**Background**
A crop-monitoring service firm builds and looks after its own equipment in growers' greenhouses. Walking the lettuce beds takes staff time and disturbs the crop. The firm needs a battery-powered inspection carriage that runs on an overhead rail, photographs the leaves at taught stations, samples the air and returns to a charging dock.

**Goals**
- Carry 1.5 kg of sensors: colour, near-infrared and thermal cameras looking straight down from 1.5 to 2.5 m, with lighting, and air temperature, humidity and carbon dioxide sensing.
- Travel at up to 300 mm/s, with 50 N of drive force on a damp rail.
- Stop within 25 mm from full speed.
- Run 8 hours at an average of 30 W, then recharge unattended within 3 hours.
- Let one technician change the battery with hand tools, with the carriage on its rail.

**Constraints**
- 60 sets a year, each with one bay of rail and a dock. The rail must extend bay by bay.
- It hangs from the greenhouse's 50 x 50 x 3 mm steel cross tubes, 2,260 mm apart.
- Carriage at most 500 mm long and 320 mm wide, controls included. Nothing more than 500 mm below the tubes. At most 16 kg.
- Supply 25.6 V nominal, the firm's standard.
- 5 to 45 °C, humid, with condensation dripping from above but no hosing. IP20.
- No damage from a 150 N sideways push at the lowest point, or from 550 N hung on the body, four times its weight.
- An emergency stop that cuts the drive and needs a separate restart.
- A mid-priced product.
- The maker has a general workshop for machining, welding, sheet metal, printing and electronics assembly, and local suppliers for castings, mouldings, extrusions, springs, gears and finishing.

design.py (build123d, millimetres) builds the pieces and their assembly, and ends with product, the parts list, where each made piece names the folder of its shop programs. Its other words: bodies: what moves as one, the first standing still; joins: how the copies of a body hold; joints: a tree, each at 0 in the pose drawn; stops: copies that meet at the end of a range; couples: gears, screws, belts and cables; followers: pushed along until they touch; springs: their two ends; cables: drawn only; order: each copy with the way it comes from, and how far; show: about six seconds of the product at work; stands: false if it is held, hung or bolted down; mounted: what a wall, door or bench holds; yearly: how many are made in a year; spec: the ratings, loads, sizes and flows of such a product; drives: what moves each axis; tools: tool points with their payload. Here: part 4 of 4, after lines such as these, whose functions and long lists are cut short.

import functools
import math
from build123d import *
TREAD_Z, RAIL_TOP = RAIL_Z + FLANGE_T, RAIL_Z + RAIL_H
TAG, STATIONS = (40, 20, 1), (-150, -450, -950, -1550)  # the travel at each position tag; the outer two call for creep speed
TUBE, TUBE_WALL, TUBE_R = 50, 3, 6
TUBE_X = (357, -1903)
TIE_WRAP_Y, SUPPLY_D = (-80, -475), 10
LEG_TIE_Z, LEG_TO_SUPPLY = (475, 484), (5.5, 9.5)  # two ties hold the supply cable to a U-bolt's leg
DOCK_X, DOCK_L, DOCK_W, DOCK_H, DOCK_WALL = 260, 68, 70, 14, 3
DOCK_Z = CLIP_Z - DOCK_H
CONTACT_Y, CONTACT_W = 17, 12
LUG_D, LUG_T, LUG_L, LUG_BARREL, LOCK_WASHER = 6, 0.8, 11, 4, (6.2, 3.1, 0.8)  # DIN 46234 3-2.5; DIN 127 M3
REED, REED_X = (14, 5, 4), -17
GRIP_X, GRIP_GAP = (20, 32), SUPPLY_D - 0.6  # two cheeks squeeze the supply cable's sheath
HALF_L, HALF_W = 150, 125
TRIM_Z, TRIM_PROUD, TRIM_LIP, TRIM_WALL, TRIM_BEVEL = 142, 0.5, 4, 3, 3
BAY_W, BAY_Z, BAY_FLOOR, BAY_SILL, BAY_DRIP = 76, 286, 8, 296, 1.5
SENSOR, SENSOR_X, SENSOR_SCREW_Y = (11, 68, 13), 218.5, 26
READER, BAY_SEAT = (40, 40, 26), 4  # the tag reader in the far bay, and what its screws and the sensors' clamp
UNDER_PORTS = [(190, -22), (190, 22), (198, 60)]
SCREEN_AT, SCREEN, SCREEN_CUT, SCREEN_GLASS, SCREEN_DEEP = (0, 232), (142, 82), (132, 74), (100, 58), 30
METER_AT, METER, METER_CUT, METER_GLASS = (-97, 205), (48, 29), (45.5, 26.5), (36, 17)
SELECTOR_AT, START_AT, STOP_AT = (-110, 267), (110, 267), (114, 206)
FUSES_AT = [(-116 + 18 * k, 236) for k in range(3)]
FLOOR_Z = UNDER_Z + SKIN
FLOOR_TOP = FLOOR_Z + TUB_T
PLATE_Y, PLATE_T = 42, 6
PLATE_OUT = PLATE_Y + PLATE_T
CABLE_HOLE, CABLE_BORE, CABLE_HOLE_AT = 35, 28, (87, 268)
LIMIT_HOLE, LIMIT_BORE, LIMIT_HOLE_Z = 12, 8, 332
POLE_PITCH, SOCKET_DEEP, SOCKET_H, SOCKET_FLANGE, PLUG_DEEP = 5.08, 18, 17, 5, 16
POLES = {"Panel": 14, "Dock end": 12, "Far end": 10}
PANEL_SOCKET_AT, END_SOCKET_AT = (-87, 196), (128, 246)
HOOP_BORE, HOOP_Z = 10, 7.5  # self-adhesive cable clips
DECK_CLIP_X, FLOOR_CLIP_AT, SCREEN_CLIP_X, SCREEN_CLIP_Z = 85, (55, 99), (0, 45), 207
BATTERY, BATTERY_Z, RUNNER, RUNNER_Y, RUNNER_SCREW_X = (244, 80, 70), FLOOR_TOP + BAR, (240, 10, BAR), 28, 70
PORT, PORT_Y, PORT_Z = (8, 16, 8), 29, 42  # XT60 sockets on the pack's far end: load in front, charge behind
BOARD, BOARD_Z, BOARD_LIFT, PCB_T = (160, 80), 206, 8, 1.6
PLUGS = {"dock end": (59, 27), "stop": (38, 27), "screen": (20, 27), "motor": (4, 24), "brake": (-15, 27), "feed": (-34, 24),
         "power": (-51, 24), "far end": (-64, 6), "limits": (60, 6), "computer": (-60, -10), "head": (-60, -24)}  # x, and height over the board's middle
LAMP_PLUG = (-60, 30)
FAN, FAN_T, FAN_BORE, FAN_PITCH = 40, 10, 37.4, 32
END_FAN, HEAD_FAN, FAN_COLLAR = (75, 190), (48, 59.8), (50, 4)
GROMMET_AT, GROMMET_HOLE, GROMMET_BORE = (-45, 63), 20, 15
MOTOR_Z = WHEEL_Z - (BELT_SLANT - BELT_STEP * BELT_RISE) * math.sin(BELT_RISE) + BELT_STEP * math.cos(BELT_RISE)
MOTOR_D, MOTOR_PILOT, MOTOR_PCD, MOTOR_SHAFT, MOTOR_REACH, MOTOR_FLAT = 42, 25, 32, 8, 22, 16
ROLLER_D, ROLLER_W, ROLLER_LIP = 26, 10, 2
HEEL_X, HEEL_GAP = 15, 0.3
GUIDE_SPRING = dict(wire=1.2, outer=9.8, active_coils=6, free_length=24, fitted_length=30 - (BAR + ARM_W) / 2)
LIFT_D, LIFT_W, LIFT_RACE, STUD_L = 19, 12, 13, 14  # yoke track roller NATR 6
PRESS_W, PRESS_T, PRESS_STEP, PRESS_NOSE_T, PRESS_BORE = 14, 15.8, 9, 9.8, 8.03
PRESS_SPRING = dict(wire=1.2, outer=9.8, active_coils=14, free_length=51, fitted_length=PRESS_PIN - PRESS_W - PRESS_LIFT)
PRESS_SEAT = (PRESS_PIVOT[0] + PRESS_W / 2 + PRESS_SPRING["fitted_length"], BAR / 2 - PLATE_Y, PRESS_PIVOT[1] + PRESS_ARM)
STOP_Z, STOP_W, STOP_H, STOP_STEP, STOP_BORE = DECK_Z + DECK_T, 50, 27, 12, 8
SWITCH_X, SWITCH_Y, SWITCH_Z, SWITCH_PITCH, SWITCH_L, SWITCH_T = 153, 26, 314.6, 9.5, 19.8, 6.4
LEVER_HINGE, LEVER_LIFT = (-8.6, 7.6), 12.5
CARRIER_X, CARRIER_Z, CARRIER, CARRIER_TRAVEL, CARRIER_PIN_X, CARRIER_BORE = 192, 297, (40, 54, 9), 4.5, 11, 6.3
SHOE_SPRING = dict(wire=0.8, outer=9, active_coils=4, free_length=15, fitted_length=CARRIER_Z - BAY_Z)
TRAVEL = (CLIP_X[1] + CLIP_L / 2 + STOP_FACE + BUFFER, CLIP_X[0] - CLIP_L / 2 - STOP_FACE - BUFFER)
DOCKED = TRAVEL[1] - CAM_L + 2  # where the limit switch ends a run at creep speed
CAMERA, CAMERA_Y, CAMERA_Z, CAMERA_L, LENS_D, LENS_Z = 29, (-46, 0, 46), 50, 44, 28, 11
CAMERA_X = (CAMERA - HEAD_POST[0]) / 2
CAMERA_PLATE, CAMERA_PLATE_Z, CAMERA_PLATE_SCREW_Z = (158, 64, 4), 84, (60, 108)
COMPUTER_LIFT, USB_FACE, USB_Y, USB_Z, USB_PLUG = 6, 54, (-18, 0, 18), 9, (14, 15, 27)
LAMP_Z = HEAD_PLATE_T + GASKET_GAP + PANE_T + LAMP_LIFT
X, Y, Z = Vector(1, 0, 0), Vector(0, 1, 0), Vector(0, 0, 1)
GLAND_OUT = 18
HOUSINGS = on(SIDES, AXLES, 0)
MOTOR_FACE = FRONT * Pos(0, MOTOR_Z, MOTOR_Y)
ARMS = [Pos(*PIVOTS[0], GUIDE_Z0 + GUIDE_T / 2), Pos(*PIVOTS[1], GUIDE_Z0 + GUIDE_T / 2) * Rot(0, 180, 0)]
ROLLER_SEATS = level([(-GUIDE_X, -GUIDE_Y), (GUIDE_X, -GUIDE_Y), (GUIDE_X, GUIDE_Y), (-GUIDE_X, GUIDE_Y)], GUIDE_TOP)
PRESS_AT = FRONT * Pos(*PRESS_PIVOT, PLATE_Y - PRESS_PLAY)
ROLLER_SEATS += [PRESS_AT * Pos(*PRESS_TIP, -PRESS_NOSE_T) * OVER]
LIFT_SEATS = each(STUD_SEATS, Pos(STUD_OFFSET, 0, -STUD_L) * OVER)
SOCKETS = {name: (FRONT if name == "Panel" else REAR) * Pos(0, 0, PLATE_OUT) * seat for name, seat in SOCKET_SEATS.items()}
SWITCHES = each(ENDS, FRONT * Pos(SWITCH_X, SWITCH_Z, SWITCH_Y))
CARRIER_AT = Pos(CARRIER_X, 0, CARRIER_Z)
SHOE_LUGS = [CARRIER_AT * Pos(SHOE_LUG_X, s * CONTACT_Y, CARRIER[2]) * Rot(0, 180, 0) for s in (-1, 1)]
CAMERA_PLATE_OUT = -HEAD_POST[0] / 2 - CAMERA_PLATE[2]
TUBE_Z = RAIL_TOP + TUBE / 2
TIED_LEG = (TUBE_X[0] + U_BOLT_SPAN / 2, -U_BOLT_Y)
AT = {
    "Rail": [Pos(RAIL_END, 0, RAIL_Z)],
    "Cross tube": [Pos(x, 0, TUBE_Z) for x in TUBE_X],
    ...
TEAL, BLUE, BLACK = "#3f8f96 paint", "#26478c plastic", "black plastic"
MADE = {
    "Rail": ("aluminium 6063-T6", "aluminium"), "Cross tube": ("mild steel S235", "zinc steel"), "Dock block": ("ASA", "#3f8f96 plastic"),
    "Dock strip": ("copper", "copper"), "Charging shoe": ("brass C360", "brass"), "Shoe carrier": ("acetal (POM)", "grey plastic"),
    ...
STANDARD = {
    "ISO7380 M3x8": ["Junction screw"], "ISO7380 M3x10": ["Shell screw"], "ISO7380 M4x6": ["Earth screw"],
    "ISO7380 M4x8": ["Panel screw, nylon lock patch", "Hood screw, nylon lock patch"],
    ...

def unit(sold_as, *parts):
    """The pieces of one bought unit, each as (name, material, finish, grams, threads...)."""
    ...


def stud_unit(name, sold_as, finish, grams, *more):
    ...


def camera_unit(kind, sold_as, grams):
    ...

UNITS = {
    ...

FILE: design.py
    **stud_unit("Buzzer", "buzzer 22 mm, 24 V 0.4 W", BLACK, 16),
    **stud_unit("Antenna", "puck antenna 2.4 GHz with lead", BLACK, 18),
    **unit("sealed ultrasonic obstacle sensor, trigger and echo, 60 degree cone, 5 V 0.1 W", ("Obstacle sensor", "ABS", BLACK, 14)),
    **unit("axial fan 40 x 40 x 10, 24 V 1.2 W, 11 m3/h", ("Fan frame", "PBT", BLACK, 10), ("Fan rotor", "PBT", "dark grey plastic", 7)),
    **camera_unit("Colour", "colour camera 1280 x 960 with 8.5 mm lens, USB 5 V 1.3 W", 70),
    **camera_unit("Infrared", "near-infrared camera 850 nm, 1280 x 960 with 8.5 mm lens, USB 5 V 1.3 W", 70),
    **camera_unit("Thermal", "thermal camera 320 x 240 with 25 degree lens, USB 5 V 1 W", 75),
    **unit("single-board computer 85 x 56 with heat sink and Wi-Fi, 5 V 5 W", ("Image computer", "FR4", "#1f7a44 plastic", 62)),
    **unit("right-angle USB-A plug of a 0.3 m camera lead", ("Camera plug", "PVC", BLACK, 8)),
}
for soft in ("Grommet", "Plate grommet", "Limit lead grommet", "Timing belt", "Tie wrap", "Leg tie", "Bore circlip", "Shaft circlip"):
    UNITS[soft]["flexible"] = True


def some(name, *numbers):
    return [f"{name}-{n}" for n in numbers or range(1, len(AT[name]) + 1)]


def every(*names):
    return [copy for name in names for copy in some(name)]


def share(name, k, parts=2):
    """The numbers of the k-th of so many equal shares of a piece's copies."""
    count = len(AT[name]) // parts
    return range(k * count + 1, (k + 1) * count + 1)


def point(place, *local):
    return [round(v, 3) for v in (place * Pos(*local or (0, 0, 0))).position]


def way(place):
    return [round(v, 6) for v in Plane(place).z_dir]


def put(copies, direction=None, travel=30):
    return [{"put": list(copies), **({"from": list(direction), "travel": travel} if direction else {})}]


def fit(name, numbers=(), travel=25, sense=1):
    """Steps that bring copies in along their own axes."""
    steps = {}
    for copy in some(name, *numbers):
        steps.setdefault(tuple(sense * v + 0 for v in way(AT[name][int(copy.rpartition("-")[2]) - 1])), []).append(copy)
    return [step for direction, copies in steps.items() for step in put(copies, direction, travel)]


def fit_from_aside(name, lift, aside):
    """Steps for screws that come in sideways over their holes; aside gives the way out from a screw's place."""
    return [{"put": [copy], "path": [[lift * v for v in way(place)], aside(place.position)]} for copy, place in zip(some(name), AT[name])]


def group(name, steps, direction=None, travel=30):
    return [{"group": name, "steps": steps}] + put([f"@{name}"], direction, travel)


def in_place(copies, how):
    return [{"put": copies, "in_place": how}]


def roller_steps(n):
    roller = [f"{piece}-{n}" for piece in ("Roller", "Roller bearing outer ring", "Roller bearing inner ring")]
    return fit("Roller spacer", [n], 8) + put(roller, way(ROLLER_SEATS[n - 1]), 12) + fit("Roller screw, thread lock", [n])


def anti_lift_steps(n):
    inward = way(LIFT_SEATS[n - 1])
    steps = put([f"Eccentric stud-{n}"]) + put([f"Anti-lift roller-{n}", f"Anti-lift roller inner ring-{n}"], inward, 12)
    return group(f"anti-lift roller {n}", steps + fit("Roller screw, thread lock", [len(ROLLER_SEATS) + n]), inward, 22)


def wheel_steps(n):
    """Each bearing is pressed on by its inner ring; the finished spindle is then pushed into the housing by hand."""
    out = Vector(way(HOUSINGS[n - 1]))
    bearing = lambda k: put([f"Axle bearing outer ring-{k}", f"Axle bearing inner ring-{k}"], out, 60)
    spindle = (put([AXLE_COPIES[n - 1]]) + bearing(2 * n - 1) + put([f"Axle sleeve-{n}"], out, 50) + put([f"Bearing spacer-{n}"], out, 50) + bearing(2 * n)
               + put([f"Shaft circlip-{2 * n}"], out, 35))
    cartridge = put([f"Bearing housing-{n}"]) + group(f"spindle {n}", spindle, -out, 65) + put([f"Bore circlip-{n}"], -out, 30) + fit("Wheel key", [n], 8)
    return (group(f"cartridge {n}", cartridge, out, 50) + fit("Housing screw", share("Housing screw", n - 1, 4))
            + put([f"Wheel hub-{n}", f"Tyre-{n}"], -out, 25) + put([f"Shaft circlip-{2 * n - 1}"], -out, 6))


def socket_steps(name):
    return put(every(f"{name} socket", f"{name} plug"), way(SOCKETS[name]), 20) + fit("Socket screw", share("Socket screw", list(SOCKETS).index(name), 3))


def stud_steps(name, *front):
    return put(every(name, *front), -Z, 25) + fit(f"{name} nut", sense=-1)


def fan_steps(n, direction):
    screws = share("Fan screw", n - 1, 3)
    return put([f"Fan frame-{n}", f"Fan rotor-{n}"], direction, 15) + fit("Fan screw", screws, 18) + fit("Fan nut", screws, 6)


def end_steps(k, in_bay, below):
    n, out = k + 1, (X, -X)[k]
    half = lambda name, **how: fit(name, share(name, k), **how)
    shoulder = put([f"Shoulder trim-{n}"]) + half("Trim insert") + half("Bay insert") + half("Sensor insert") + in_bay
    shoulder += half("Obstacle sensor", travel=40) + half("Sensor screw") + half("Trim post", travel=10)
    bottom = put([f"Bottom trim-{n}"]) + below + fan_steps(n, out)
    module = (put([f"End cover-{n}"]) + half("Cover nut", travel=6) + group(f"shoulder {n}", shoulder, Z, 190)
              + group(f"bottom {n}", bottom, -Z, 75) + half("Trim screw"))
    return group(f"end {n}", module, out, 60)


def control_steps(name):
    return put(every(f"{name} body", f"{name} head"), -Y, 20) + fit(f"{name} nut", sense=-1) + fit(f"{name} contacts", sense=-1)


AXLE_COPIES = every("Drive axle", "Idler axle")
drive_side = put(["Drive plate-1"]) + put(some("Cap post", 1, 2), -Y) + put(["Right wheel guard-1", "Left wheel guard-1"], Y, 20) + fit("Post screw", share("Post screw", 0))
idler_side = put(["Idler plate-1"]) + put(some("Cap post", 3, 4), Y) + put(["Right wheel guard-2", "Left wheel guard-2"], -Y, 20) + fit("Post screw", share("Post screw", 1))
for n in (1, 2):
    drive_side += group(f"fixed guide {n}", put([f"Guide block-{n}"]) + roller_steps(n), -Y, 30)
    drive_side += anti_lift_steps(n)
    arm = put([f"Pivot block-{n}"]) + put([f"Guide arm-{n}"], Z, 15) + fit("Pivot screw, thread lock", [n]) + roller_steps(n + 2)
    idler_side += group(f"sprung guide {n}", arm, Y, 30)
    idler_side += anti_lift_steps(n + 2)
drive_side += group("pressure roller", put(["Pressure lever-1"]) + roller_steps(5), Y, 20) + fit("Lever pivot", travel=35) + fit("Lever pivot nut", travel=8)
drive_side += (put(["Pivot block-3"], Y, 20) + fit("Pivot block screw", [5, 6]) + put(["Pressure spring-1"], Y, 20) + fit("Pressure pin, thread lock", travel=65))
drive_side += fit("Guide screw") + fit("Stud nut", [1, 2], 15) + fit("Motor standoff") + wheel_steps(1) + wheel_steps(2)
drive_side += fit("Jack block") + fit("Jack block screw", travel=30) + fit("Plate grommet", [1], 12) + socket_steps("Panel")
idler_side += fit("Pivot block screw", [1, 2, 3, 4]) + fit("Guide spring") + fit("Spring pin", travel=45) + fit("Spring pin nut", travel=8)
idler_side += fit("Stud nut", [3, 4], 15) + wheel_steps(3) + wheel_steps(4)
idler_side += fit("Plate grommet", [2], 12) + fit("Limit lead grommet", travel=12) + socket_steps("Dock end") + socket_steps("Far end")
idler_side += fit("Board standoff") + fit("Controller board") + fit("Board screw")

gutter = [{"group": "gutter", "steps": put(["Deck-1"]) + fit("Deck seal", travel=10) + fit("Cable clip", [1, 2])}, {"put": ["@gutter"], "path": [[0, 2, 0], [340, 0, 0]]}]
frame = drive_side + put(some("Tie bar"), Y, 20) + fit("Tie screw", share("Tie screw", 0)) + gutter
for n in (1, 2):
    stop = (put([f"Stop block-{n}"]) + put([f"Buffer stud-{n}", f"Buffer-{n}"], way(AT["Buffer"][n - 1]), 22)
            + put([f"Switch bracket-{n}"], (X, -X)[n - 1], 20) + fit("Bracket washer", share("Bracket washer", n - 1)) + fit("Bracket screw", share("Bracket screw", n - 1))
            + put([f"Limit switch-{n}", f"Limit switch lever-{n}"], way(SWITCHES[n - 1]), 10) + fit("Switch screw", share("Switch screw", n - 1)))
    frame += group(f"stop {n}", stop, (X, -X)[n - 1], 50)
frame += fit("Stop block screw") + group("idler side", idler_side, Y, 60) + fit("Tie screw", share("Tie screw", 1))
gear_motor = put(every("Gearbox", "Motor", "Motor brake", "Motor encoder", "Motor shaft")) + fit("Motor plate", travel=40) + fit("Gearbox screw, thread lock")
frame += group("gear motor", gear_motor, -Y, 170) + fit("Motor plate washer") + fit("Motor plate screw") + fit("Pulley key", travel=8)
frame += fit("Wheel pulley", travel=35) + fit("Motor pulley", travel=35) + fit_from_aside("Pulley set screw, thread lock", 20, lambda p: [0, -50, 0])
frame += in_place(["Timing belt-1"], "wound")  # hung on the wheels' pulleys, then slid sideways onto the motor's while the motor is up
frame += group("jack", put(["Jack screw-1"]) + put(["Jack nut-1"], -Z), Z) + fit("Belt guard", travel=35) + fit("Guard screw, nylon lock patch", travel=35)

sensors = put(["Camera plate-1"])
for kind in ("Colour", "Infrared", "Thermal"):
    sensors += put(every(f"{kind} camera", f"{kind} camera lens"), X, 15)
sensors += (fit("Camera screw") + fit("Computer standoff") + fit("Image computer") + fit("Computer screw") + put(some("Head post"), X, 20) + fit("Camera plate screw"))
sensors += put(some("Camera plug"), -Y, 12)
window = (put(["Head plate-1"]) + fit("Window gasket") + fit("Window spacer") + fit("Camera window") + fit("Window screw") + fit("Lamp standoff")
          + put(["Lamp board-1"], Z) + fit("Lamp board screw"))
tub = (put(["Tub-1"]) + fit("Tub nut", travel=6) + fit("Grommet", travel=8) + fan_steps(3, -Z) + fit("Fan collar") + fit("Cable clip", [3, 4])
       + fit("Battery runner") + fit("Runner screw") + group("sensors", sensors, -Z, 30) + fit("Head post screw, thread lock"))
carriage = frame + group("tub", tub, -Z, 200) + fit("Floor screw, thread lock") + put(["Head shell-1"], -Z, 160) + put(["Head shell-2"], -Z, 160) + fit("Shell screw")
carriage += group("window", window, -Z, 30) + fit("Head plate screw")
carriage += put(["Battery-1"], -X, 280)
for n in (1, 2):
    clamp = put([f"Battery clamp-{n}"]) + put([f"Battery pad-{n}"], -Z, 10) + fit("Battery cushion", [n])
    carriage += group(f"battery clamp {n}", clamp, (X, -X)[n - 1], 45)
shoes = put(["Shoe carrier-1"]) + fit("Dock magnet") + fit("Charging shoe") + fit("Shoe screw") + fit("Shoe lug") + fit("Shoe lug washer") + fit("Shoe lug screw")
carriage += fit("Clamp screw") + end_steps(0, fit("Shoe spring") + group("shoes", shoes, Z, 30) + fit("Carrier pin", travel=40),
                                           stud_steps("Green lamp", "Green lamp lens") + stud_steps("Climate probe") + stud_steps("Carbon dioxide sensor"))
carriage += end_steps(1, fit("Tag reader", travel=40) + fit("Reader screw", travel=40), stud_steps("Red lamp", "Red lamp lens") + stud_steps("Buzzer") + stud_steps("Antenna"))
CAPS = [("Left cap-1", -X), ("Right cap-1", X), ("Left cap-2", X), ("Right cap-2", -X)]
for n, (cap_copy, direction) in enumerate(CAPS, 1):
    carriage += group(f"cap {n}", put([cap_copy]) + fit("Cap insert", [n]), direction, 40)
controls = put(["Front panel-1"]) + fit("Name plate")
for name in ("Touchscreen", "Battery meter"):
    controls += put(every(name, f"{name} glass"), -Y, 35) + fit(f"{name} clamp", travel=35, sense=-1)
controls += fit("Cable clip", [5, 6]) + control_steps("Stop button") + control_steps("Start button") + control_steps("Main switch")
for name in ("Fuse holder", "Motor fuse holder"):
    controls += fit(name, travel=35) + fit(f"{name} nut", travel=35, sense=-1)
carriage += (fit("Cap screw") + group("controls", controls, -Y, 60) + put(["Rear panel-1"], Y, 60) + fit("Panel screw, nylon lock patch")
             + put(["Hood-1"], -Y, 90) + put(["Hood-2"], Y, 90) + fit("Hood screw, nylon lock patch"))
clip_steps = lambda n: put([f"Rail clip-{n}"]) + put([f"Switch cam-{n}"], (-X, X)[n - 1]) + fit("Cam screw", share("Cam screw", n - 1))
dock = (put(["Dock block-1"]) + put(some("Dock strip"), -Z) + fit("Strip screw") + fit("Strip nut") + fit("Strip lug screw") + fit("Strip lug") + fit("Strip lug washer")
        + fit("Strip lug nut") + fit("Reed switch") + group("near clip", clip_steps(1), Z) + fit("Dock screw"))
order = (put(some("Cross tube")) + fit("Tube plug") + put(["Rail-1"], -Z) + fit("U-bolt", travel=80) + fit("U-bolt washer", travel=15) + fit("U-bolt nut", travel=15)
         + fit("Earth screw") + put(["Junction box-1"], -X) + fit("Junction screw") + in_place(every("Tie wrap", "Leg tie"), "tied")
         + put(some("Position tag"), -Z) + group("far clip", clip_steps(2), -X, 120) + group("carriage", carriage, X, 650) + group("dock", dock, X, 230)
         + fit_from_aside("Clip screw, thread lock", 12, lambda p: [0, math.copysign(60, p.Y), 0]))

RAIL_PIECES = list(AT)[:list(AT).index("Drive plate")]
bodies, joints = {"rail": every(*RAIL_PIECES), "carriage": []}, []


def moving(name, kind, copies, place, axis, base="carriage", **more):
    bodies[name] = copies
    joints.append({"name": name, "type": kind, "on": base, "moves": name, "at": place, "axis": list(axis), **more})


# The travel is that of one bay
joints.append({"name": "travel", "type": "slide", "on": "rail", "moves": "carriage", "at": [0, 0, TREAD_Z], "axis": [1, 0, 0], "range": list(TRAVEL)})
HEEL_SWING = round(math.degrees(HEEL_GAP / HEEL_X))
WHEEL_NAMES = ["far drive wheel", "near drive wheel", "near idler wheel", "far idler wheel"]
for n, name in enumerate(WHEEL_NAMES, 1):
    copies = [AXLE_COPIES[n - 1], *(f"{piece}-{n}" for piece in ("Wheel hub", "Tyre", "Wheel key", "Axle sleeve") + ("Pulley key", "Wheel pulley") * (n < 3))]
    copies += some("Pulley set screw, thread lock", 2 * n - 1, 2 * n) * (n < 3)
    moving(name, "hinge", copies + some("Axle bearing inner ring", 2 * n - 1, 2 * n) + some("Shaft circlip", 2 * n - 1, 2 * n), point(HOUSINGS[n - 1], 0, 0, PLATE_Y), Y)
moving("motor shaft", "hinge", ["Motor shaft-1", "Motor pulley-1", *some("Pulley set screw, thread lock", 5, 6)], point(MOTOR_FACE), Y)
for n in (1, 2):  # an arm swings in to the side plate and out until its heel meets it; a lever goes down to its data sheet's stop
    carried = [f"{piece}-{n + 2}" for piece in ("Roller spacer", "Roller bearing inner ring", "Roller screw, thread lock")]
    moving(f"guide arm {n}", "hinge", [f"Guide arm-{n}", *carried], point(ARMS[n - 1]), (-Z, Z)[n - 1], range=[-HEEL_SWING, 2.5])
    moving(f"limit lever {n}", "hinge", [f"Limit switch lever-{n}"], point(SWITCHES[n - 1], *LEVER_HINGE, SWITCH_T / 2), -Vector(way(SWITCHES[n - 1])), range=[0, 10.5])
# Off the rail the pressure lever rests on its pin's head; it can be pushed down to the deck's rim
moving("pressure lever", "hinge", ["Pressure lever-1", "Roller spacer-5", "Roller bearing inner ring-5", "Roller screw, thread lock-5"],
       point(PRESS_AT, 0, 0, -PRESS_T / 2), -Y, range=[-2.5, 3.3])
ROLLERS = {"roller 1": "carriage", "roller 2": "carriage", "roller 3": "guide arm 1", "roller 4": "guide arm 2", "pressure roller": "pressure lever"}
for n, (name, seat) in enumerate(zip(ROLLERS, AT["Roller"]), 1):
    moving(name, "hinge", [f"Roller-{n}", f"Roller bearing outer ring-{n}"], point(seat, 0, 0, ROLLER_W / 2), way(seat), ROLLERS[name])
for n, seat in enumerate(LIFT_SEATS, 1):  # they stand clear under the flange until the carriage rocks
    moving(f"roller {n + 4}", "hinge", [f"Anti-lift roller-{n}"], point(seat, 0, 0, LIFT_W / 2), way(seat))
moving("charging shoes", "slide", every("Shoe carrier", "Charging shoe", "Shoe screw", "Shoe lug", "Shoe lug washer", "Shoe lug screw", "Dock magnet"),
       point(CARRIER_AT), Z, range=[-CARRIER_TRAVEL, 0])
moving("stop button", "slide", ["Stop button head-1"], point(AT["Stop button head"][0]), Y, range=[0, 5])  # it latches, and is turned to release it
moving("start button", "slide", ["Start button head-1"], point(AT["Start button head"][0]), Y, range=[0, 4])
moving("main switch", "hinge", ["Main switch head-1"], point(AT["Main switch head"][0]), -Y, range=[0, 90])
# The fans' rotors, and what is set once and clamped (motor plate, eccentric studs, switch brackets, battery clamps), have no joints
taken = {copy for copies in bodies.values() for copy in copies}
bodies["carriage"] = [copy for copy in every(*AT) if copy not in taken]


def pairs(first, second, how, mates=None):
    """Joins each copy of the first piece to its share of the second's copies, or of mates."""
    ones, others = some(first), mates or some(second)
    return [[copy, others[k * len(others) // len(ones)], how] for k, copy in enumerate(ones)]


joins = [
    *pairs("Tub nut", "Tub", "press"), *pairs("Cover nut", "End cover", "press"),
    # The knurled inserts are melted in
    *pairs("Trim insert", "Shoulder trim", "press"), *pairs("Bay insert", "Shoulder trim", "press"), *pairs("Sensor insert", "Shoulder trim", "press"),
    *pairs("Cap insert", None, "press", [copy for copy, _ in CAPS]),
    *pairs("Axle bearing outer ring", "Bearing housing", "press"),  # a push fit in an H7 seat, between lip and circlip
    *pairs("Axle bearing inner ring", None, "press", AXLE_COPIES),
    *pairs("Dock magnet", "Shoe carrier", "press"), *pairs("Reed switch", "Dock block", "glue"),
    # Plugs hold by the grip of their contacts; contact springs and latches aren't drawn
    *pairs("Camera plug", "Image computer", "press"), *[[f"{name} plug-1", f"{name} socket-1", "press"] for name in SOCKETS],
    # These are self-adhesive
    *pairs("Name plate", "Front panel", "glue"), *pairs("Battery pad", "Battery clamp", "glue"), *pairs("Battery cushion", "Battery clamp", "glue"),
    *pairs("Deck seal", "Deck", "glue"), *pairs("Fan collar", "Tub", "glue"),
    *pairs("Position tag", "Rail", "glue"), *pairs("Cable clip", None, "glue", every("Deck", "Tub", "Touchscreen")),
    *pairs("Touchscreen clamp", "Touchscreen", "snap"), *pairs("Battery meter clamp", "Battery meter", "snap"),
    *pairs("Tube plug", "Cross tube", "press"), *pairs("Tie wrap", None, "tie", ["Cross tube-1"]), *pairs("Leg tie", None, "tie", ["U-bolt-1"]),
]
rolling = lambda joint, copy: {"follows": joint, "drive": "travel", "between": [copy, "Rail-1"], "friction": True}
couples = [
    rolling(WHEEL_NAMES[0], "Tyre-1"), rolling(WHEEL_NAMES[2], "Tyre-3"), rolling(WHEEL_NAMES[3], "Tyre-4"),
    *[rolling(name, f"Roller-{n}") for n, name in enumerate(ROLLERS, 1)],
    {"follows": WHEEL_NAMES[1], "drive": WHEEL_NAMES[0], "between": ["Wheel pulley-2", "Wheel pulley-1"], "belt": "Timing belt-1"},
    {"follows": "motor shaft", "drive": WHEEL_NAMES[0], "between": ["Motor pulley-1", "Wheel pulley-1"], "belt": "Timing belt-1"},
]
followers = [
    {"joint": "charging shoes", "between": ["Charging shoe-1", "Dock strip-1"], "toward": 1},
    *[{"joint": f"limit lever {n}", "between": [f"Limit switch lever-{n}", f"Switch cam-{n}", f"Rail clip-{n}"], "toward": -1} for n in (1, 2)],
    *[{"joint": f"guide arm {n}", "between": [f"Roller-{n + 2}", "Rail-1"], "toward": 1} for n in (1, 2)],
    {"joint": "pressure lever", "between": ["Roller-5", "Rail-1"], "toward": 1},
]

springs = [
    *[{"copy": f"Guide spring-{n}", "from": [f"guide arm {n}", point(seat)], "to": ["carriage", point(seat, 0, 0, GUIDE_SPRING["fitted_length"])]}
      for n, seat in enumerate(AT["Guide spring"], 1)],
    *[{"copy": f"Shoe spring-{n}", "from": ["carriage", point(seat)], "to": ["charging shoes", point(seat, 0, 0, SHOE_SPRING["fitted_length"])]}
      for n, seat in enumerate(AT["Shoe spring"], 1)],
    {"copy": "Pressure spring-1", "from": ["carriage", list(PRESS_SEAT)], "to": ["pressure lever", point(AT["Pressure spring"][0], 0, 0, PRESS_SPRING["fitted_length"])]},
]


def cable(d, *corners, finish="black rubber", body="carriage", starts_on=None):
    """A cable laid from corner to corner, with bends of three and a half diameters' radius."""
    points = [Vector(corner) for corner in corners]
    ways = [(b - a).normalized() for a, b in zip(points, points[1:])]
    knots = [(points[0], ways[0])]
    for corner, before, after in zip(points[1:], ways, ways[1:]):
        lead = 3.5 * d * math.tan(math.radians(before.get_angle(after)) / 2)
        knots += [(corner - before * lead, before), (corner + after * lead, after)]
    through = [[body, [round(v, 2) for v in p], [round(v, 4) for v in w]] for p, w in knots + [(points[-1], ways[-1])]]
    through[0][0] = starts_on or body
    return {"d": d, "finish": finish, "through": through}


def plug(name, along, out):
    """A lead's start in a plug on the controller board, and its first corner at y = out."""
    x, z = PLUGS[name]
    return (x + along, PLATE_OUT + BOARD_LIFT + PCB_T + 2, BOARD_Z + z), (x + along, out, BOARD_Z + z)


def terminal(control_at, across, up, deep, y):
    """A lead's last corner at y, and its end on the back of a control."""
    x, z = control_at[0] + across, control_at[1] + up
    return (x, y, z), (x, deep - HALF_W, z)


def stud_top(k, sign, z):
    """A lead's last corner at z, and its end on a lamp or sensor under an end cover."""
    x, y = UNDER_PORTS[k]
    return (sign * x, sign * y, z), (sign * x, sign * y, TRIM_Z + 18)


def through_grommet(dx, dy, *heights):
    return [(GROMMET_AT[0] + dx, GROMMET_AT[1] + dy, z) for z in heights]


def pole(name, n, out):
    """A lead's start at pole n of a terminal block, and its first corner: that far out of the plug or, if negative, out of the socket."""
    x, y = (n - (POLES[name] + 1) / 2) * POLE_PITCH, PLUG_DEEP if out > 0 else -SOCKET_DEEP
    return [point(SOCKETS[name], x, y + step, POLE_Z) for step in (0, out)]


def lane(name, *ys):
    """Corners in a lead's own lane through the side plates' grommets."""
    dx, dz = LANES[name]
    return [(dx - CABLE_HOLE_AT[0], y, dz + CABLE_HOLE_AT[1]) for y in ys]


def to_panel(name, n):
    return [*lane(name, -PLATE_OUT - POLE_Z), *pole("Panel", n, -8)[::-1]]


def from_panel(n, drop, x, y, top):
    """Down out of the panel's plug, along the tub's floor and up to top: a service loop that lets the panel stand 100 out while a hand works the plug."""
    start, low = pole("Panel", n, drop)
    return [start, low, (x, y, low[2]), (x, y, top)]


def into_clips(x, dy, dz):
    """From the top of a service loop down into the clips on the screen's back."""
    (_, y, z), _ = run = along_screen(dy, dz)
    return [(x, y, LOOP_TOP), (x, y, z), *run]


def from_battery(name, y):
    """Out of an XT60 plug, and back over the pack into a lane."""
    x, z = -BATTERY[0] / 2 - PORT[0], BATTERY_Z + PORT_Z
    return [(x, y, z), (x - 28, y, z), (x - 28, y, z + 36), *lane(name, y)]


def over_sill(sign, y, z):
    """Up from a bay's floor, so that drips run back, then between sill and deck, and down inside to z."""
    return [(sign * x, sign * y, height) for x, height in ((169, BAY_Z + 3), (157, BAY_SILL + 6), (SILL_DROP_X, BAY_SILL + 6), (SILL_DROP_X, z))]


def from_shoe(k, z):
    x, y, top = point(SHOE_LUGS[k], LUG_L, 0, LUG_BARREL / 2)
    return [(x, y, top), (SILL_DROP_X, y, top), (SILL_DROP_X, y, z)]


def along_screen(dy, dz):
    return [(x, SCREEN_DEEP + HOOP_Z - HALF_W + dy, SCREEN_CLIP_Z + dz) for x in (SCREEN_CLIP_X[0] - 14, SCREEN_CLIP_X[1] + 14)]


def along_floor(dy):
    """From the dock end's terminal block down to the tub's floor, and through its clips."""
    x, y, z = FLOOR_CLIP_AT[0] + 38 - dy, FLOOR_CLIP_AT[1] + dy, FLOOR_TOP + HOOP_Z
    return [(x, y, END_SOCKET_AT[1] + 25 + dy), (x, y, z)]


def limit_lead(s):
    y, z = -s * (SWITCH_Y + SWITCH_T / 2), STOP_Z + HOOP_Z
    return cable(2, *plug("limits", 2.5 * s, 118), (50 + 2 * s, 118, 270), (2 * s, 80, LIMIT_HOLE_Z), (2 * s, 10, LIMIT_HOLE_Z), (30 * s, 0, z), (102 * s, 0, z),
                 (116 * s, y, z), (s * (SWITCH_X - SWITCH_L / 2), y, z), finish=GREY)


RED, GREY = "red plastic", "grey plastic"
POLE_Z, SILL_DROP_X, XT60_PIN, SENSOR_LEAD_Y = 9, 144, 3.6, 31
LOOP_TURN, LOOP_TOP = 196, 236  # heights of the front panel's service loops
LAMP_LOOP = [(-72, -10, z) for z in (90, 60)]  # lets the window hang 100 under the head while its lamp board is plugged in
LANES = {"load": (-11.3, -3), "power": (-7.8, -6), "feed": (-2.9, -0.5), "shoe": (0.8, 2.5), "charge": (5, 8.5), "stop": (7.9, 4), "screen": (11, -1)}
SUPPLY_X, GLAND_X, SUPPLY_Z = TUBE_X[0] - (TUBE + SUPPLY_D) / 2 - 0.5, TUBE_X[0] - TUBE / 2 - GLAND_OUT, TUBE_Z + 6
SHEATH_END, DOCK_LEAD_Z = DOCK_X + GRIP_X[0] - 6, DOCK_Z + DOCK_WALL + SUPPLY_D / 2 + 0.3
RISER = [leg + step for leg, step in zip(TIED_LEG, LEG_TO_SUPPLY)]
USB_X, USB_OUT = CAMERA_PLATE_OUT - COMPUTER_LIFT - USB_Z, -USB_FACE - USB_PLUG[0] / 2

supply = cable(SUPPLY_D, (SHEATH_END, 0, DOCK_LEAD_Z), (DOCK_X + DOCK_L / 2 + 8, 0, DOCK_LEAD_Z), (328, 0, 311), (364, 0, 307), (398, 0, 318), (420, 0, 349),
               (421, 0, 437), (*RISER, 463), (*RISER, 515), (SUPPLY_X, RISER[1] - 14, 515), (SUPPLY_X, -64, SUPPLY_Z), (SUPPLY_X, -488, SUPPLY_Z),
               (GLAND_X, -512, SUPPLY_Z), (GLAND_X, -524, SUPPLY_Z), body="rail")


def supply_core(d, dy, dz, *corners, finish):
    """Into the supply cable's sheath, and along inside it."""
    core = cable(d, *corners, (SHEATH_END - 5, dy, DOCK_LEAD_Z + dz), (SHEATH_END - 1, dy, DOCK_LEAD_Z + dz), finish=finish, body="rail")
    aside, before = Vector(0, dy, dz), X
    for body, place, heading in supply["through"]:
        mitre, before = (before + Vector(heading)).normalized(), Vector(heading)
        aside -= mitre * 2 * aside.dot(mitre)
        core["through"].append([body, [round(v, 2) for v in Vector(place) + aside], heading])
    return core


# Electrics. The charger stands at floor level and isn't drawn; nothing here is over 30 V
#   29.2 V 5 A   charger - junction box - dock strips - shoes - charge fuse 6.3 A - battery's charge port, whose diode keeps the shoes dead off the dock.
#                The strips are dead until the carrier's magnet closes the reed switch on the charger's enable input
#   25.6 V 4 A   battery (20 to 29 V) - main fuse 6.3 A - main switch - board J1
#   25.6 V 2.1 A drive rail: J3 - motor fuse 3.15 A - stop button, first contact - relay K1 - DRV8871 - J2 - motor
#   24 V 1 A     fuse F1 and LMR33630 on the board: screen, probes, tag reader, lamps, buzzer, fans and the stop loop. Under 24.5 V it follows the battery
#   24 V 0.2 A   stop loop, J4: stop button, second contact - start button or K1's second pole - K1's coil, the brake (J5) and both limit switches (J11)
#   5 V 3 A      TPS5430 on the board: computer with its three USB cameras (1.8 A), both obstacle sensors
#   3.3 V 0.1 A  AMS1117: controller, gates, RS-485 port, encoder (timer inputs, J5)
#   The stop button breaks the brake's own supply. An open limit switch blocks its direction and closes the brake through gates, without the controller
#   Screen: J6. Green lamp, probes, obstacle sensor, fan: J7. Red lamp, buzzer, obstacle sensor, tag reader, fan: J8. Computer: J9. Lamp board, head fan: J10
#   The meter reads the battery behind the main switch. Lamps, buzzer and brake have a low-side transistor each, and the three fans share one
#   No two plugs are alike. The front panel and each end module come off at a terminal block of their own, the antenna at its SMA nut
#   Grey and most black leads have several cores, and are drawn to one terminal each, without ferrules and the board's plugs
cables = [
    supply,
    *[supply_core(3, 1.8 * s, -1, *[point(lug, LUG_L + x, 0, LUG_BARREL / 2 + z) for x, z in ((0, 0), (2, 0), (9, 2.6))], finish=finish)
      for s, lug, finish in zip((-1, 1), AT["Strip lug"], (RED, BLACK))],
    supply_core(2, 0, 2.2, *[point(AT["Reed switch"][0], REED[0] / 2 + x, 0, REED[2] / 2) for x in (0, 3)], finish=GREY),
    # In the chassis
    cable(3, *from_battery("load", -PORT_Y - XT60_PIN), *to_panel("load", 14), finish=RED),
    cable(3, *plug("power", 2.5, 76), *lane("power", 76), *to_panel("power", 13), finish=RED),
    cable(3, *from_battery("load", XT60_PIN - PORT_Y), *lane("load", 82), *plug("power", -2.5, 82)[::-1]),
    cable(4, *plug("feed", 0, 90), *lane("feed", 90), *to_panel("feed", 11.5), finish=RED),
    cable(3, *plug("stop", 0, 106), *lane("stop", 106), *to_panel("stop", 6.5), finish=GREY),
    cable(3, *plug("screen", 0, 112), *lane("screen", 112), *to_panel("screen", 2.5), finish=GREY),
    cable(3, *pole("Dock end", 11, -15), *along_floor(-2.2), (-86, FLOOR_CLIP_AT[1] - 2.2, FLOOR_TOP + HOOP_Z), *lane("shoe", 97), *to_panel("shoe", 10), finish=RED),
    cable(3, *from_battery("charge", PORT_Y - XT60_PIN), *to_panel("charge", 9), finish=RED),
    cable(3, *pole("Dock end", 12, -19), *along_floor(2.2), (-92, FLOOR_CLIP_AT[1] + 2.2, FLOOR_TOP + HOOP_Z), *lane("charge", 101), *from_battery("charge", PORT_Y + XT60_PIN)[::-1]),
    cable(4, *plug("dock end", 0, 98), *pole("Dock end", 5, -14)[::-1], finish=GREY),
    cable(4, *plug("far end", 0, 92), *pole("Far end", 7, -12)[::-1], finish=GREY),
    cable(4, *plug("motor", 0, 92), (54, 54, MOTOR_Z), (MOTOR_D / 2, 54, MOTOR_Z)),
    cable(2.5, *plug("brake", -5, 76), (-40, 76, MOTOR_Z), (-MOTOR_D / 2, 76, MOTOR_Z)),
    cable(3, *plug("brake", 3, 92), (-12, 92, MOTOR_Z - 15), finish=GREY),
    limit_lead(1), limit_lead(-1),
    # On the front panel
    cable(3, *from_panel(14, 20, -70, -91, LOOP_TURN), *terminal(FUSES_AT[0], 0, 0, 30, -80), finish=RED),
    cable(3, (-121, -100, 236), (-142, -100, 236), (-142, -58, 280), *terminal(SELECTOR_AT, 0, 13, 47, -58), finish=RED),
    cable(3, *from_panel(13, 20, -82, -74, LOOP_TURN), *terminal(SELECTOR_AT, 0, -13, 47, -64), finish=RED),
    cable(3, *from_panel(12, 20, -54, -78, LOOP_TURN), *terminal(FUSES_AT[1], 0, 0, 30, -80), finish=RED),
    cable(3, (-98, -100, 231), (-98, -100, 186), (-50, -90, 186), *along_screen(-2.4, -1.2), (90, -60, 193), *terminal(STOP_AT, -5, -13, 47, -60), finish=RED),
    cable(3, *from_panel(11, 20, -47, -65, LOOP_TOP), *into_clips(-47, 1.2, -2.4), (88, -60, 219), *terminal(STOP_AT, -5, 13, 47, -60), finish=RED),
    cable(3, *from_panel(10, 16, -37, -73, LOOP_TURN), *terminal(FUSES_AT[2], 0, 0, 30, -80), finish=RED),
    cable(3, *from_panel(9, 12, -32, -82, LOOP_TURN), (-74, -77, 254), (-80, -100, 254), (-80, -100, 241), finish=RED),
    cable(3, *from_panel(7.5, 16, -34, -63, LOOP_TOP), *into_clips(-34, -1.2, 2.4), (80, -62, 240), *terminal(START_AT, 0, 13, 47, -58), finish=GREY),
    cable(3, *from_panel(5.5, 12, -39, -63, LOOP_TOP), *into_clips(-39, 2.4, 1.2), (84, -55, 224), *terminal(STOP_AT, 5, 13, 47, -55), finish=GREY),
    cable(3, *from_panel(1.5, 20, 0, -51, LOOP_TURN), *terminal(SCREEN_AT, -30, -5, SCREEN_DEEP, -60), finish=GREY),
    cable(1.5, *terminal(SELECTOR_AT, 2.4, -13, 47, -69)[::-1], *terminal(METER_AT, -8, 4, 20, -84), finish=RED),
    cable(1.5, *terminal(SCREEN_AT, -55, -27, SCREEN_DEEP, -86)[::-1], *terminal(METER_AT, 10, 0, 20, -86), finish=BLACK),
    # In the dock end
    cable(3, *from_shoe(0, 263), (168, -CONTACT_Y, 263), *pole("Dock end", 11, 24)[::-1], finish=RED, starts_on="charging shoes"),
    cable(3, *from_shoe(1, 271), (174, CONTACT_Y, 271), *pole("Dock end", 12, 30)[::-1], starts_on="charging shoes"),
    cable(3, *pole("Dock end", 3.5, 30), *stud_top(0, 1, 215)),
    cable(3, *pole("Dock end", 5.5, 40), *stud_top(1, 1, 215), finish=GREY),
    cable(2, *pole("Dock end", 2, 8), (158, 68, 223), (158, 68, END_FAN[1] + FAN / 2), finish=RED),
    cable(2.5, (UNDER_PORTS[1][0] + 6, 22, TRIM_Z + 18), (UNDER_PORTS[1][0] + 6, 22, 180), *stud_top(2, 1, 180), finish=GREY),
    *[cable(2.5, (s * (SENSOR_X - SENSOR[0] / 2), s * SENSOR_LEAD_Y, BAY_Z + 3), *over_sill(s, SENSOR_LEAD_Y, 260), (s * 164, s * SENSOR_LEAD_Y, 260),
            *pole(name, n, 20)[::-1], finish=GREY) for s, name, n in ((1, "Dock end", 8.5), (-1, "Far end", 3))],
    # In the far end
    cable(2.5, (READER[0] / 2 - CARRIER_X, 14, BAY_Z + 8), (-165, 14, BAY_Z + 8), *over_sill(-1, -14, 268)[1:], (-164, 14, 268), *pole("Far end", 1, 20)[::-1], finish=GREY),
    cable(3, *pole("Far end", 5, 46), *stud_top(1, -1, 225)),
    cable(2.5, *pole("Far end", 7, 36), *stud_top(0, -1, 215)),
    cable(2, *pole("Far end", 9, 22), (-166, -45, 228), (-158, -75, 226), (-158, -75, END_FAN[1] + FAN / 2), finish=RED),
    # To the sensor head
    cable(4, *plug("computer", 0, 100), (-36, 100, 171), *through_grommet(3, 2, 171, 135), (-58, 20, 108.5), (USB_X - 1, 20, 108.5), finish=GREY),
    cable(3, *plug("head", -2.5, 90), (-48, 90, 165), *through_grommet(-3, 3, 165, 100), *LAMP_LOOP, (*LAMP_PLUG, 60), (*LAMP_PLUG, LAMP_Z + PCB_T + 2)),
    cable(2, *plug("head", 2.5, 76), (-45, 76, 176), *through_grommet(1, -3.5, 174, 140), (10, 60, 140), (16, 60, FLOOR_Z - 5), (HEAD_FAN[0] - FAN / 2, 60, FLOOR_Z - 5), finish=RED),
    cable(2, (USB_X + 7, 28, 100), (-48, 28, 100), *through_grommet(-3, -3, 130, 163), (-90, 66, 163), (-135, 66, 185), (-205, 50, 185), *stud_top(2, -1, 185)),
    *[cable(3, (USB_X + 4 - USB_PLUG[2], USB_OUT, z), (x, USB_OUT, z), (x, USB_OUT, top), (CAMERA_X, y, top), (CAMERA_X, y, CAMERA_Z + CAMERA_L + 12))
      for y, z, x, top in zip(CAMERA_Y, [CAMERA_PLATE_Z - y for y in USB_Y], (-66, -70, -74), (130, 138, 146))],
]

product = {
    "name": "Greenhouse rail-mounted crop inspection robot",
    "yearly": 60,
    "pieces": {
        **{name: {"folder": name.lower().replace(" ", "_"), "material": material, "finish": finish} for name, (material, finish) in MADE.items()},
        **{name: {"bought": size, **({} if size.startswith(("INSERT", "BEARING", "MAGNET")) else {"finish": "stainless steel"})} for size, names in STANDARD.items() for name in names},
        **UNITS,
    },
    "bodies": bodies, "joins": joins, "joints": joints, "couples": couples, "followers": followers, "springs": springs, "cables": cables, "order": order,
    "stops": [{"joint": "travel", "at": TRAVEL[1], "between": ["Buffer-1", "Rail clip-1"]}, {"joint": "travel", "at": TRAVEL[0], "between": ["Buffer-2", "Rail clip-2"]},
              *[{"joint": f"guide arm {n}", "at": -HEEL_SWING, "between": [f"Guide arm-{n}", "Idler plate-1"]} for n in (1, 2)]],
    # The driven tyres carry 75 N of the weight and 102 N from the pressure roller, and grip to 124 N dry, 71 N damp.
    # The driver's 2.1 A limit holds the motor to 55 N, so a blocked carriage stalls before it slips, and the encoder shows it.
    # Rolling takes 7 N, speeding up at 0.5 m/s2 another 7 N, and the charging shoes' ramps 17 N.
    # Braked from 300 mm/s on a damp rail it stops in 15: 6 while the brake closes, and 9 of skid.
    "drives": [{"joint": "travel", "by": ["Gearbox-1", "Motor shaft-1"], "rated": 50, "peak": 55, "speed": 300, "brake": True}],
    "tools": [{"on": "Head plate-1", "at": [CAMERA_X, CAMERA_Y[1] + 23, 0], "payload_kg": 1.5}],  # the face between two lenses; the payload is the sensors
    "show": [{"move": {"travel": STATIONS[1]}, "seconds": 1.8}, {"light": True, "seconds": 0.6}, {"move": {"travel": STATIONS[2]}, "seconds": 2},
             {"light": True, "seconds": 0.6}, {"move": {"travel": DOCKED}, "seconds": 3.6}],
    "stands": False, "mounted": some("Cross tube"),  # the greenhouse's frame carries them
    "spec": {"grams": 32000, "volts": 25.6, "watts": 30, "run_hours": 8, "ip": 20, "celsius": [5, 45],
             "loads": [{"on": "Head plate-1", "newtons": 150, "way": [0, 1, 0]}, {"on": "Tub-1", "newtons": 550, "way": [0, 0, -1]}]},  # a hand's push; four times the weight
}
